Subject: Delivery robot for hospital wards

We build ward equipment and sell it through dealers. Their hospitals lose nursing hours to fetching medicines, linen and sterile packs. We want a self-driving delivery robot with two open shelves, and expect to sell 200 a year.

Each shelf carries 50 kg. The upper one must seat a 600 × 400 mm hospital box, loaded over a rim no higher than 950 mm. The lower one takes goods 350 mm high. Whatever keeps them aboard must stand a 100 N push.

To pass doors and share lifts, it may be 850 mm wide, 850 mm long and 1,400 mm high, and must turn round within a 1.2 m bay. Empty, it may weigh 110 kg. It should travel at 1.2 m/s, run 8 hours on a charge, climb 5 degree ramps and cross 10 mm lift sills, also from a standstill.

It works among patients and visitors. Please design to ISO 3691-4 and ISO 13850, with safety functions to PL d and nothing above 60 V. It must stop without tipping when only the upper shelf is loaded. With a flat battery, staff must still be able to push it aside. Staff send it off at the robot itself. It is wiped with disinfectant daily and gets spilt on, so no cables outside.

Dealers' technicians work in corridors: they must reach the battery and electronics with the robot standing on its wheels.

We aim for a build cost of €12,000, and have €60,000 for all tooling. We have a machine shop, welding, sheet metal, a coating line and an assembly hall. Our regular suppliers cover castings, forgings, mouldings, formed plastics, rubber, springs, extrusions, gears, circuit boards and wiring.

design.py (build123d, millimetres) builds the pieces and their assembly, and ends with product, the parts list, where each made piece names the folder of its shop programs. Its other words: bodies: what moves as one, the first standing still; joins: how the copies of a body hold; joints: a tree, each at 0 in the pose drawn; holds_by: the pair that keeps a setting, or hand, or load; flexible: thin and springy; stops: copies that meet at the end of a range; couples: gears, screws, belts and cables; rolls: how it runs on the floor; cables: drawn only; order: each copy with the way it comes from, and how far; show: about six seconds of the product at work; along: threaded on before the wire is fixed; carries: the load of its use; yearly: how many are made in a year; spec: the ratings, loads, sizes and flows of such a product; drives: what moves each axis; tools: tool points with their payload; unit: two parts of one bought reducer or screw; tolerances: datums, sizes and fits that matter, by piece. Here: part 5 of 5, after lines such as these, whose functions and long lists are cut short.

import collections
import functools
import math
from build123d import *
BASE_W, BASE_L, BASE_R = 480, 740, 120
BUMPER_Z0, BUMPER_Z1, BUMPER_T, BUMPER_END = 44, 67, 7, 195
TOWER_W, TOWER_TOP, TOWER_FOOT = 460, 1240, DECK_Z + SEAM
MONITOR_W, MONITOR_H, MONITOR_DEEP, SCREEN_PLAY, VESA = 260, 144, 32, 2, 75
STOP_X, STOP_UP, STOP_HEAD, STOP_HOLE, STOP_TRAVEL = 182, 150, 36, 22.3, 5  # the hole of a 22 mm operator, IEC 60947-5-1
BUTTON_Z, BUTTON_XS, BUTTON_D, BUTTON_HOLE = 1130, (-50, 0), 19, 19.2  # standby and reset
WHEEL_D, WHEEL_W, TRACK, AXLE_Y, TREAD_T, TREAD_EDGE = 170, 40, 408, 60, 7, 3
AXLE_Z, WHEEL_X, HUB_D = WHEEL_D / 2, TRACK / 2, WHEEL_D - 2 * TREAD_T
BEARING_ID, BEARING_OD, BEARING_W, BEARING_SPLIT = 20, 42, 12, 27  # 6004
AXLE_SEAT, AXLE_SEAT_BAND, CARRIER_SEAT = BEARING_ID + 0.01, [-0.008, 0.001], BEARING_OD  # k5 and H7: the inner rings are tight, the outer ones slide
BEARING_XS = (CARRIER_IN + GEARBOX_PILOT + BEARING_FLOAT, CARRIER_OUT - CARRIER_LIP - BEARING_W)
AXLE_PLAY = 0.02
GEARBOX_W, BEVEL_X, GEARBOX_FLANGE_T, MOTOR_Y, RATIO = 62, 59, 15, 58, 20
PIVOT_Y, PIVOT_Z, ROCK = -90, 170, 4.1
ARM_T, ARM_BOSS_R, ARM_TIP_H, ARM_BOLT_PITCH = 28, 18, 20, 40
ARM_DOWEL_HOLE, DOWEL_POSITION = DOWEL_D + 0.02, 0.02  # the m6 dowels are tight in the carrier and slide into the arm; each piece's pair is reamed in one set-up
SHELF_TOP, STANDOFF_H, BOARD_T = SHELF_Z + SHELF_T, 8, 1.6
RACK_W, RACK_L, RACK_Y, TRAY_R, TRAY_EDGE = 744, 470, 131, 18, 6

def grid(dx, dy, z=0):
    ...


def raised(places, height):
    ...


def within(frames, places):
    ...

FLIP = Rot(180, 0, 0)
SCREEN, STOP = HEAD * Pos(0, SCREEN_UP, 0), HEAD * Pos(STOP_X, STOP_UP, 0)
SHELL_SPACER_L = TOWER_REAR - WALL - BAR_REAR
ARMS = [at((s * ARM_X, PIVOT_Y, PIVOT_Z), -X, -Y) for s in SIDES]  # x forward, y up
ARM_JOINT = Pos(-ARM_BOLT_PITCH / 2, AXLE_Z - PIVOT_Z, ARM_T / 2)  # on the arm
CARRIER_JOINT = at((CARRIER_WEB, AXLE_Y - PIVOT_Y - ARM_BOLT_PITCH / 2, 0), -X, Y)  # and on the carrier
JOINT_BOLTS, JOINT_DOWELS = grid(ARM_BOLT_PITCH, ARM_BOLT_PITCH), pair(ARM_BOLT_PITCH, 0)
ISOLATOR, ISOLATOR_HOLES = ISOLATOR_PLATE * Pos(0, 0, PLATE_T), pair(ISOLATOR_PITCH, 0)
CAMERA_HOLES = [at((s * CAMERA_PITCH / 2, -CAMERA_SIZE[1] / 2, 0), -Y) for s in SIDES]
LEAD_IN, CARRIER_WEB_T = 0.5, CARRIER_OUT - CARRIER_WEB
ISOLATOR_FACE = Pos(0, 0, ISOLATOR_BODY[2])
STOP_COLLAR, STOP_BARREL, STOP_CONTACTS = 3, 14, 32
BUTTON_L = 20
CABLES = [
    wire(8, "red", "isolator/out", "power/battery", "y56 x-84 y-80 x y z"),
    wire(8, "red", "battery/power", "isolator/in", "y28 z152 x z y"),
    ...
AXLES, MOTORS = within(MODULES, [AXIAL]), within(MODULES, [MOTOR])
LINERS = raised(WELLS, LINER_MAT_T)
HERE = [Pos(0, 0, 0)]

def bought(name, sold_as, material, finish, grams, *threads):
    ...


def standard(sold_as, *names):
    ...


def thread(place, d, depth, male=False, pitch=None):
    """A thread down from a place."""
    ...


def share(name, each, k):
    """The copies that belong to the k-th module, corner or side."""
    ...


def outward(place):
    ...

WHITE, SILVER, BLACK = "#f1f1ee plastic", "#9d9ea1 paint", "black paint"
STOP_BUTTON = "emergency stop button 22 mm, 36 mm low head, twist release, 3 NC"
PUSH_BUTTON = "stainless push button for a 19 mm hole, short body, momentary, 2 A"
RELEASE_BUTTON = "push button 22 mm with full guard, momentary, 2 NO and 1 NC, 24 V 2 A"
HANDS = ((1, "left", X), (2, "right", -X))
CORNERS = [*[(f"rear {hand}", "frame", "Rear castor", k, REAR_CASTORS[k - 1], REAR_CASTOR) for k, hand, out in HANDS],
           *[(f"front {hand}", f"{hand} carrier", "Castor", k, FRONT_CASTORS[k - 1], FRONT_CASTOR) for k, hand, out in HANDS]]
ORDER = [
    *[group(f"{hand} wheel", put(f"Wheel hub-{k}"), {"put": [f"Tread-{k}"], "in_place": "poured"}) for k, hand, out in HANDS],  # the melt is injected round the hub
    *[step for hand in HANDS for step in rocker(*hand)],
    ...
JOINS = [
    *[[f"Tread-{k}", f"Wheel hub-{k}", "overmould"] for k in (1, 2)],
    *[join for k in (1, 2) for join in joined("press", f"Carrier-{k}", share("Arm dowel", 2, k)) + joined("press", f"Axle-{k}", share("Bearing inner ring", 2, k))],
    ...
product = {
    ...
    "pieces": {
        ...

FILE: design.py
        **bought("Laser scanner", "safety laser scanner 24 V 4 W, 270 degrees, 4 m protective fields switched by speed, two OSSD outputs, Ethernet", "PC", "black plastic", 260),
        **bought("Depth camera", "depth camera 99 x 20 x 23, USB 5 V 2 W", "aluminium", "dark grey paint", 72, *[thread(p, 3, 5) for p in CAMERA_HOLES]),
        **bought("Ultrasonic probe", "ultrasonic probe 5 V 0.1 W in a rubber sleeve, for a 17 mm hole", "rubber", "#c4c5c6 rubber", 10),
        **bought("Bumper", "safety switch edge 23 x 7, self-adhesive, 8k2", "rubber EPDM", "black rubber", 130),
        **bought("Converter", "dc-dc converter 48 V to 12 V, 120 W, fused outputs", "aluminium", "aluminium", 450),
        **bought("Computer", "fanless navigation computer 12 V 30 W, with CAN, USB and three Ethernet ports", "aluminium", "dark grey paint", 1100),
        **bought("Radio", "Wi-Fi and 4G router 12 V 4 W", "steel", BLACK, 200),
        **bought("Backup battery", "lithium-ion backup battery 18 Wh with charger, protection, thermistor and 24 V 1 A output", "ABS", "black plastic", 150),
        **bought("Tail socket", "junction block with three pairs of M8 sockets, 30 V 3 A", "PA6", "black plastic", 35),
        **bought("Cable lug", "bare crimp ring terminal M3, 1.5 mm2, bent 90 degrees", "copper, tinned", "tin", 0.7),
        **{name: entry for seal, length in (("Tower seal", 2.3), ("Base seal", 0.34)) for name, entry in
           bought(seal, f"closed-cell foam sealing tape 3 x 1.5, self-adhesive, {length} m", "foam", "grey rubber", round(0.7 * length, 1)).items()},
        **bought("Deck seal", "EPDM sponge edge seal for 3 mm sheet, with a 10 mm bulb, 0.43 m", "foam", "black rubber", 22),
        **bought("Inlet filter", "black reticulated filter foam, die-cut 61 x 12 x 6", "foam", "black rubber", 0.2),
        **bought("Amplifier", "audio amplifier 12 V, 2 x 5 W", "aluminium", "aluminium", 70),
        **bought("Screen", "touch screen computer 10.1 inch with black cover glass, 12 V 12 W, VESA 75", "glass", "#0c0d10 plastic", 1200,
                 *[thread(p * FLIP, 4, 8) for p in grid(VESA, VESA, -MONITOR_DEEP)]),
        **bought("Stop button body", STOP_BUTTON, "PA6", "black plastic", 14, thread(HERE[0], 22, STOP_BARREL, True, 1.5)),
        **bought("Stop button head", STOP_BUTTON, "PA6", "#84141a plastic", 12),
        **bought("Stop button nut", STOP_BUTTON, "PA6", "grey plastic", 4, thread(FLIP, 22, 6, False, 1.5)),
        **bought("Stop button contacts", STOP_BUTTON, "PA6", "grey plastic", 28),
        **bought("Push button", PUSH_BUTTON, "stainless steel", "stainless steel", 20, thread(HERE[0], BUTTON_D, BUTTON_L, True, 1)),
        **bought("Push button nut", PUSH_BUTTON, "brass", "nickel", 3, thread(FLIP, BUTTON_D, 3, False, 1)),
        **bought("Release button", RELEASE_BUTTON, "PA6", "black plastic", 16, thread(HERE[0], 22, STOP_BARREL, True, 1.5)),
        **bought("Release button nut", RELEASE_BUTTON, "PA6", "grey plastic", 4, thread(FLIP, 22, 6, False, 1.5)),
        **bought("Release button contacts", RELEASE_BUTTON, "PA6", "grey plastic", 28),
        **bought("Indicator lamp", "LED marker lamp 24 V 0.5 W, amber, self-adhesive", "PC", "#b98a5a plastic", 6),
        **bought("Loudspeaker", "loudspeaker, 78 square, 34 deep, 8 ohm, 10 W", "zinc steel", "dark grey paint", 190),
        **bought("Fan", "axial fan 60 x 60 x 15, 12 V 1.6 W, 28 m3/h", "PBT", "black plastic", 41),
        **bought("Aerial", "patch aerial for Wi-Fi and 4G, self-adhesive", "ABS", "black plastic", 8),
        "Grommet": {"bought": "push-in rubber grommet, 20 mm hole, 15 bore, 4 mm panel", "material": "rubber", "finish": "black rubber", "grams": 2, "flexible": True},
        **bought("Board standoff", "brass board standoff M3, 8 long with a 6 mm stud", "brass", "brass", 1.7,
                 thread(HERE[0], 3, 6, True), thread(Pos(0, 0, STANDOFF_H), 3, 6)),
        **bought("Shell standoff", "brass standoff M4, 60 long with an 8 mm stud", "brass", "brass", 21,
                 thread(HERE[0], 4, 8, True), thread(Pos(0, 0, SHELL_SPACER_L), 4, 8)),
        "Insert": {"bought": "INSERT M4x8"}, "Clinch nut": {"bought": "CLINCH M4"},
        **standard("ISO4762 M3x6", "Board screw", "Sensor screw", "Camera screw", "Unit screw", "Socket screw"), **standard("ISO4762 M5x25", "Clamp screw"),
        **standard("ISO4762 M4x8", "Strap screw", "Bar screw", "Screen screw", "Relay screw", "Isolator screw"), **standard("ISO4762 M4x12", "Scanner screw"),
        **standard("ISO4762 M4x16", "Motor screw"), **standard("ISO4762 M4x20", "Charging block screw"), **standard("ISO4762 M6x55", "Gearbox screw"),
        **standard("ISO4762 M8x10", "Castor bolt"), **standard("ISO4762 M8x12", "Post bolt"), **standard("ISO4762 M8x16", "Rear castor bolt"),
        **standard("ISO4762 M8x25", "Bearer bolt", "Upright bolt"), **standard("ISO4762 M8x30", "Pad bolt"), **standard("ISO4762 M8x45", "Arm bolt"),
        **standard("ISO7380 M4x8", "Tray screw"), **standard("ISO7380 M4x10", "Shell screw", "Deck screw"),
        **standard("ISO7380 M4x12", "Cover screw", "Hatch screw", "Liner screw", "Block screw"), **standard("ISO7380 M5x10", "Pillar screw", "Guard screw"), **standard("ISO7380 M6x16", "Bridge screw"),
        **standard("ISO7380 M8x20", "Axle screw", "Leg screw"), **standard("ISO10642 M3x10", "Contact screw"), **standard("ISO10642 M3x8", "Terminal screw"),
        **standard("TAPPING 3.5x9.5", "Speaker screw"), **standard("TAPPING 3.5x22", "Fan screw"),
        **standard("ISO4026 M4x4", "Set screw"), **standard("ISO7040 M6", "Bridge nut"), **standard("ISO4032 M3", "Terminal nut"),
        **standard("ISO2338 6x30", "Arm dowel"), **standard("ISO2338 6x40", "Upright dowel"),
    },
    "bodies": {
        "frame": ["Base plate-1"],
        **{f"{hand} carrier": [*[f"{name}-{k}" for name in ("Carrier", "Rocker arm", "Rocker pad", "Castor plate", "Gearbox", "Motor", "Motor brake", "Motor encoder")],
                               *[copy for name in ("Bearing outer ring", "Pivot bush", "Arm dowel", "Pad bolt") for copy in share(name, 2, k)],
                               *[copy for name in ("Gearbox screw", "Motor screw", "Arm bolt", "Castor bolt") for copy in share(name, 4, k)]] for k, hand, out in HANDS},
        **{f"{hand} wheel": [*[f"{name}-{k}" for name in ("Axle", "Bearing spacer", "Circlip", "Gearbox key", "Wheel key", "Wheel hub", "Tread", "End washer", "Axle screw", "Gearbox output")],
                             *share("Bearing inner ring", 2, k)] for k, hand, out in HANDS},
        **{f"{hand} rotor": [f"Motor rotor-{k}", f"Gearbox input-{k}", f"Set screw-{k}"] for k, hand, out in HANDS},
        **{f"{corner} fork": [f"{name} fork-{k}"] for corner, body, name, k, place, size in CORNERS},
        **{f"{corner} castor": [f"{name} wheel-{k}"] for corner, body, name, k, place, size in CORNERS},
        "stop button": ["Stop button head-1"],
        "isolator knob": ["Isolator knob-1"],
    },
    "joins": JOINS,
    "joints": [
        *[joint for k, hand, out in HANDS for joint in (
            {"name": f"{hand} suspension", "type": "hinge", "on": "frame", "moves": f"{hand} carrier", "at": list(ARMS[k - 1].position), "axis": [1, 0, 0], "range": [-ROCK, ROCK]},
            {"name": f"{hand} wheel", "type": "hinge", "on": f"{hand} carrier", "moves": f"{hand} wheel", "at": [out.X * WHEEL_X, AXLE_Y, AXLE_Z], "axis": [1, 0, 0]},
            {"name": f"{hand} rotor", "type": "hinge", "on": f"{hand} carrier", "moves": f"{hand} rotor", "at": list(MOTORS[k - 1].position), "axis": [0, 1, 0]})],
        *[joint for corner, body, name, k, place, size in CORNERS for joint in (
            {"name": f"{corner} swivel", "type": "hinge", "on": body, "moves": f"{corner} fork", "at": list(place.position), "axis": [0, 0, 1]},
            {"name": f"{corner} castor", "type": "hinge", "on": f"{corner} fork", "moves": f"{corner} castor",
             "at": list((place * Pos(-size.trail, 0, size.d / 2 - size.height)).position), "axis": [1, 0, 0]})],
        {"name": "stop button", "type": "slide", "on": "frame", "moves": "stop button", "at": list(STOP.position), "axis": list(-outward(STOP)), "range": [0, STOP_TRAVEL],
         "holds_by": ["Stop button head-1", "Stop button body-1"]},
        {"name": "isolator", "type": "hinge", "on": "frame", "moves": "isolator knob", "at": list((ISOLATOR * ISOLATOR_FACE).position), "axis": list(outward(ISOLATOR)), "range": [0, 90],
         "holds_by": ["Isolator knob-1", "Isolator-1"]},
    ],
    "stops": [stop for k, hand, out in HANDS for stop in (
        {"joint": f"{hand} suspension", "at": -ROCK, "between": [f"Carrier-{k}", f"Stop pad-{k}"]},
        {"joint": f"{hand} suspension", "at": ROCK, "between": [f"Carrier-{k}", f"Stop pad-{k + 2}"]})],
    "couples": [{"follows": f"{hand} rotor", "drive": f"{hand} wheel", "ratio": RATIO, "between": [f"Gearbox input-{k}", f"Gearbox output-{k}"], "unit": True} for k, hand, out in HANDS],
    "drives": [{"joint": f"{hand} wheel", "by": [f"Motor-{k}", f"Motor rotor-{k}"], "rated": 11, "peak": 22, "speed": 900, "brake": True} for k, hand, out in HANDS],
    "rolls": {"along": [0, -1, 0], "wheels": [*[[f"{hand} wheel", f"Tread-{k}"] for k, hand, out in HANDS], *[[f"{corner} castor", f"{name} wheel-{k}"] for corner, body, name, k, place, size in CORNERS]]},
    "tools": [{"on": "Tray liner-1", "at": list(LINERS[0].position), "payload_kg": 50}, {"on": "Tray liner-2", "at": list(LINERS[1].position), "payload_kg": 50}],
    "carries": [{"on": ["Tray liner-1"], "newtons": 500}, {"on": ["Tray liner-2"], "newtons": 500}],
    "tolerances": {**{piece: {"features": [{"at": list(place.position), "size": "H7", "position": DOWEL_POSITION} for place in raised(within([joint], JOINT_DOWELS), -thickness / 2)]}
                      for piece, joint, thickness in (("Carrier", CARRIER_JOINT, CARRIER_WEB_T), ("Rocker arm", ARM_JOINT, ARM_T))},
                   "Axle": {"features": [{"at": [0, AXLE_SEAT / 2, BEARING_XS[1]], "size": AXLE_SEAT_BAND, "ra": 0.8},
                                         {"at": [0, (BEARING_ID - AXLE_PLAY) / 2, WHEEL_X], "size": "h8", "ra": 1.6}]}},
    "cables": CABLES,
    "order": ORDER,
    "show": [{"move": {"roll": 1000}, "seconds": 3},
             {"move": {f"{corner[0]} swivel": 180 for corner in CORNERS}, "seconds": 0.8},
             {"move": {"roll": 400}, "seconds": 2},
             {"move": {"stop button": STOP_TRAVEL}, "seconds": 0.4}],
    "spec": {"size": [RACK_W, BASE_L + 2 * BUMPER_T, TOWER_TOP], "grams": 90000,
             "volts": 48, "watts": 150, "run_hours": 8},
}
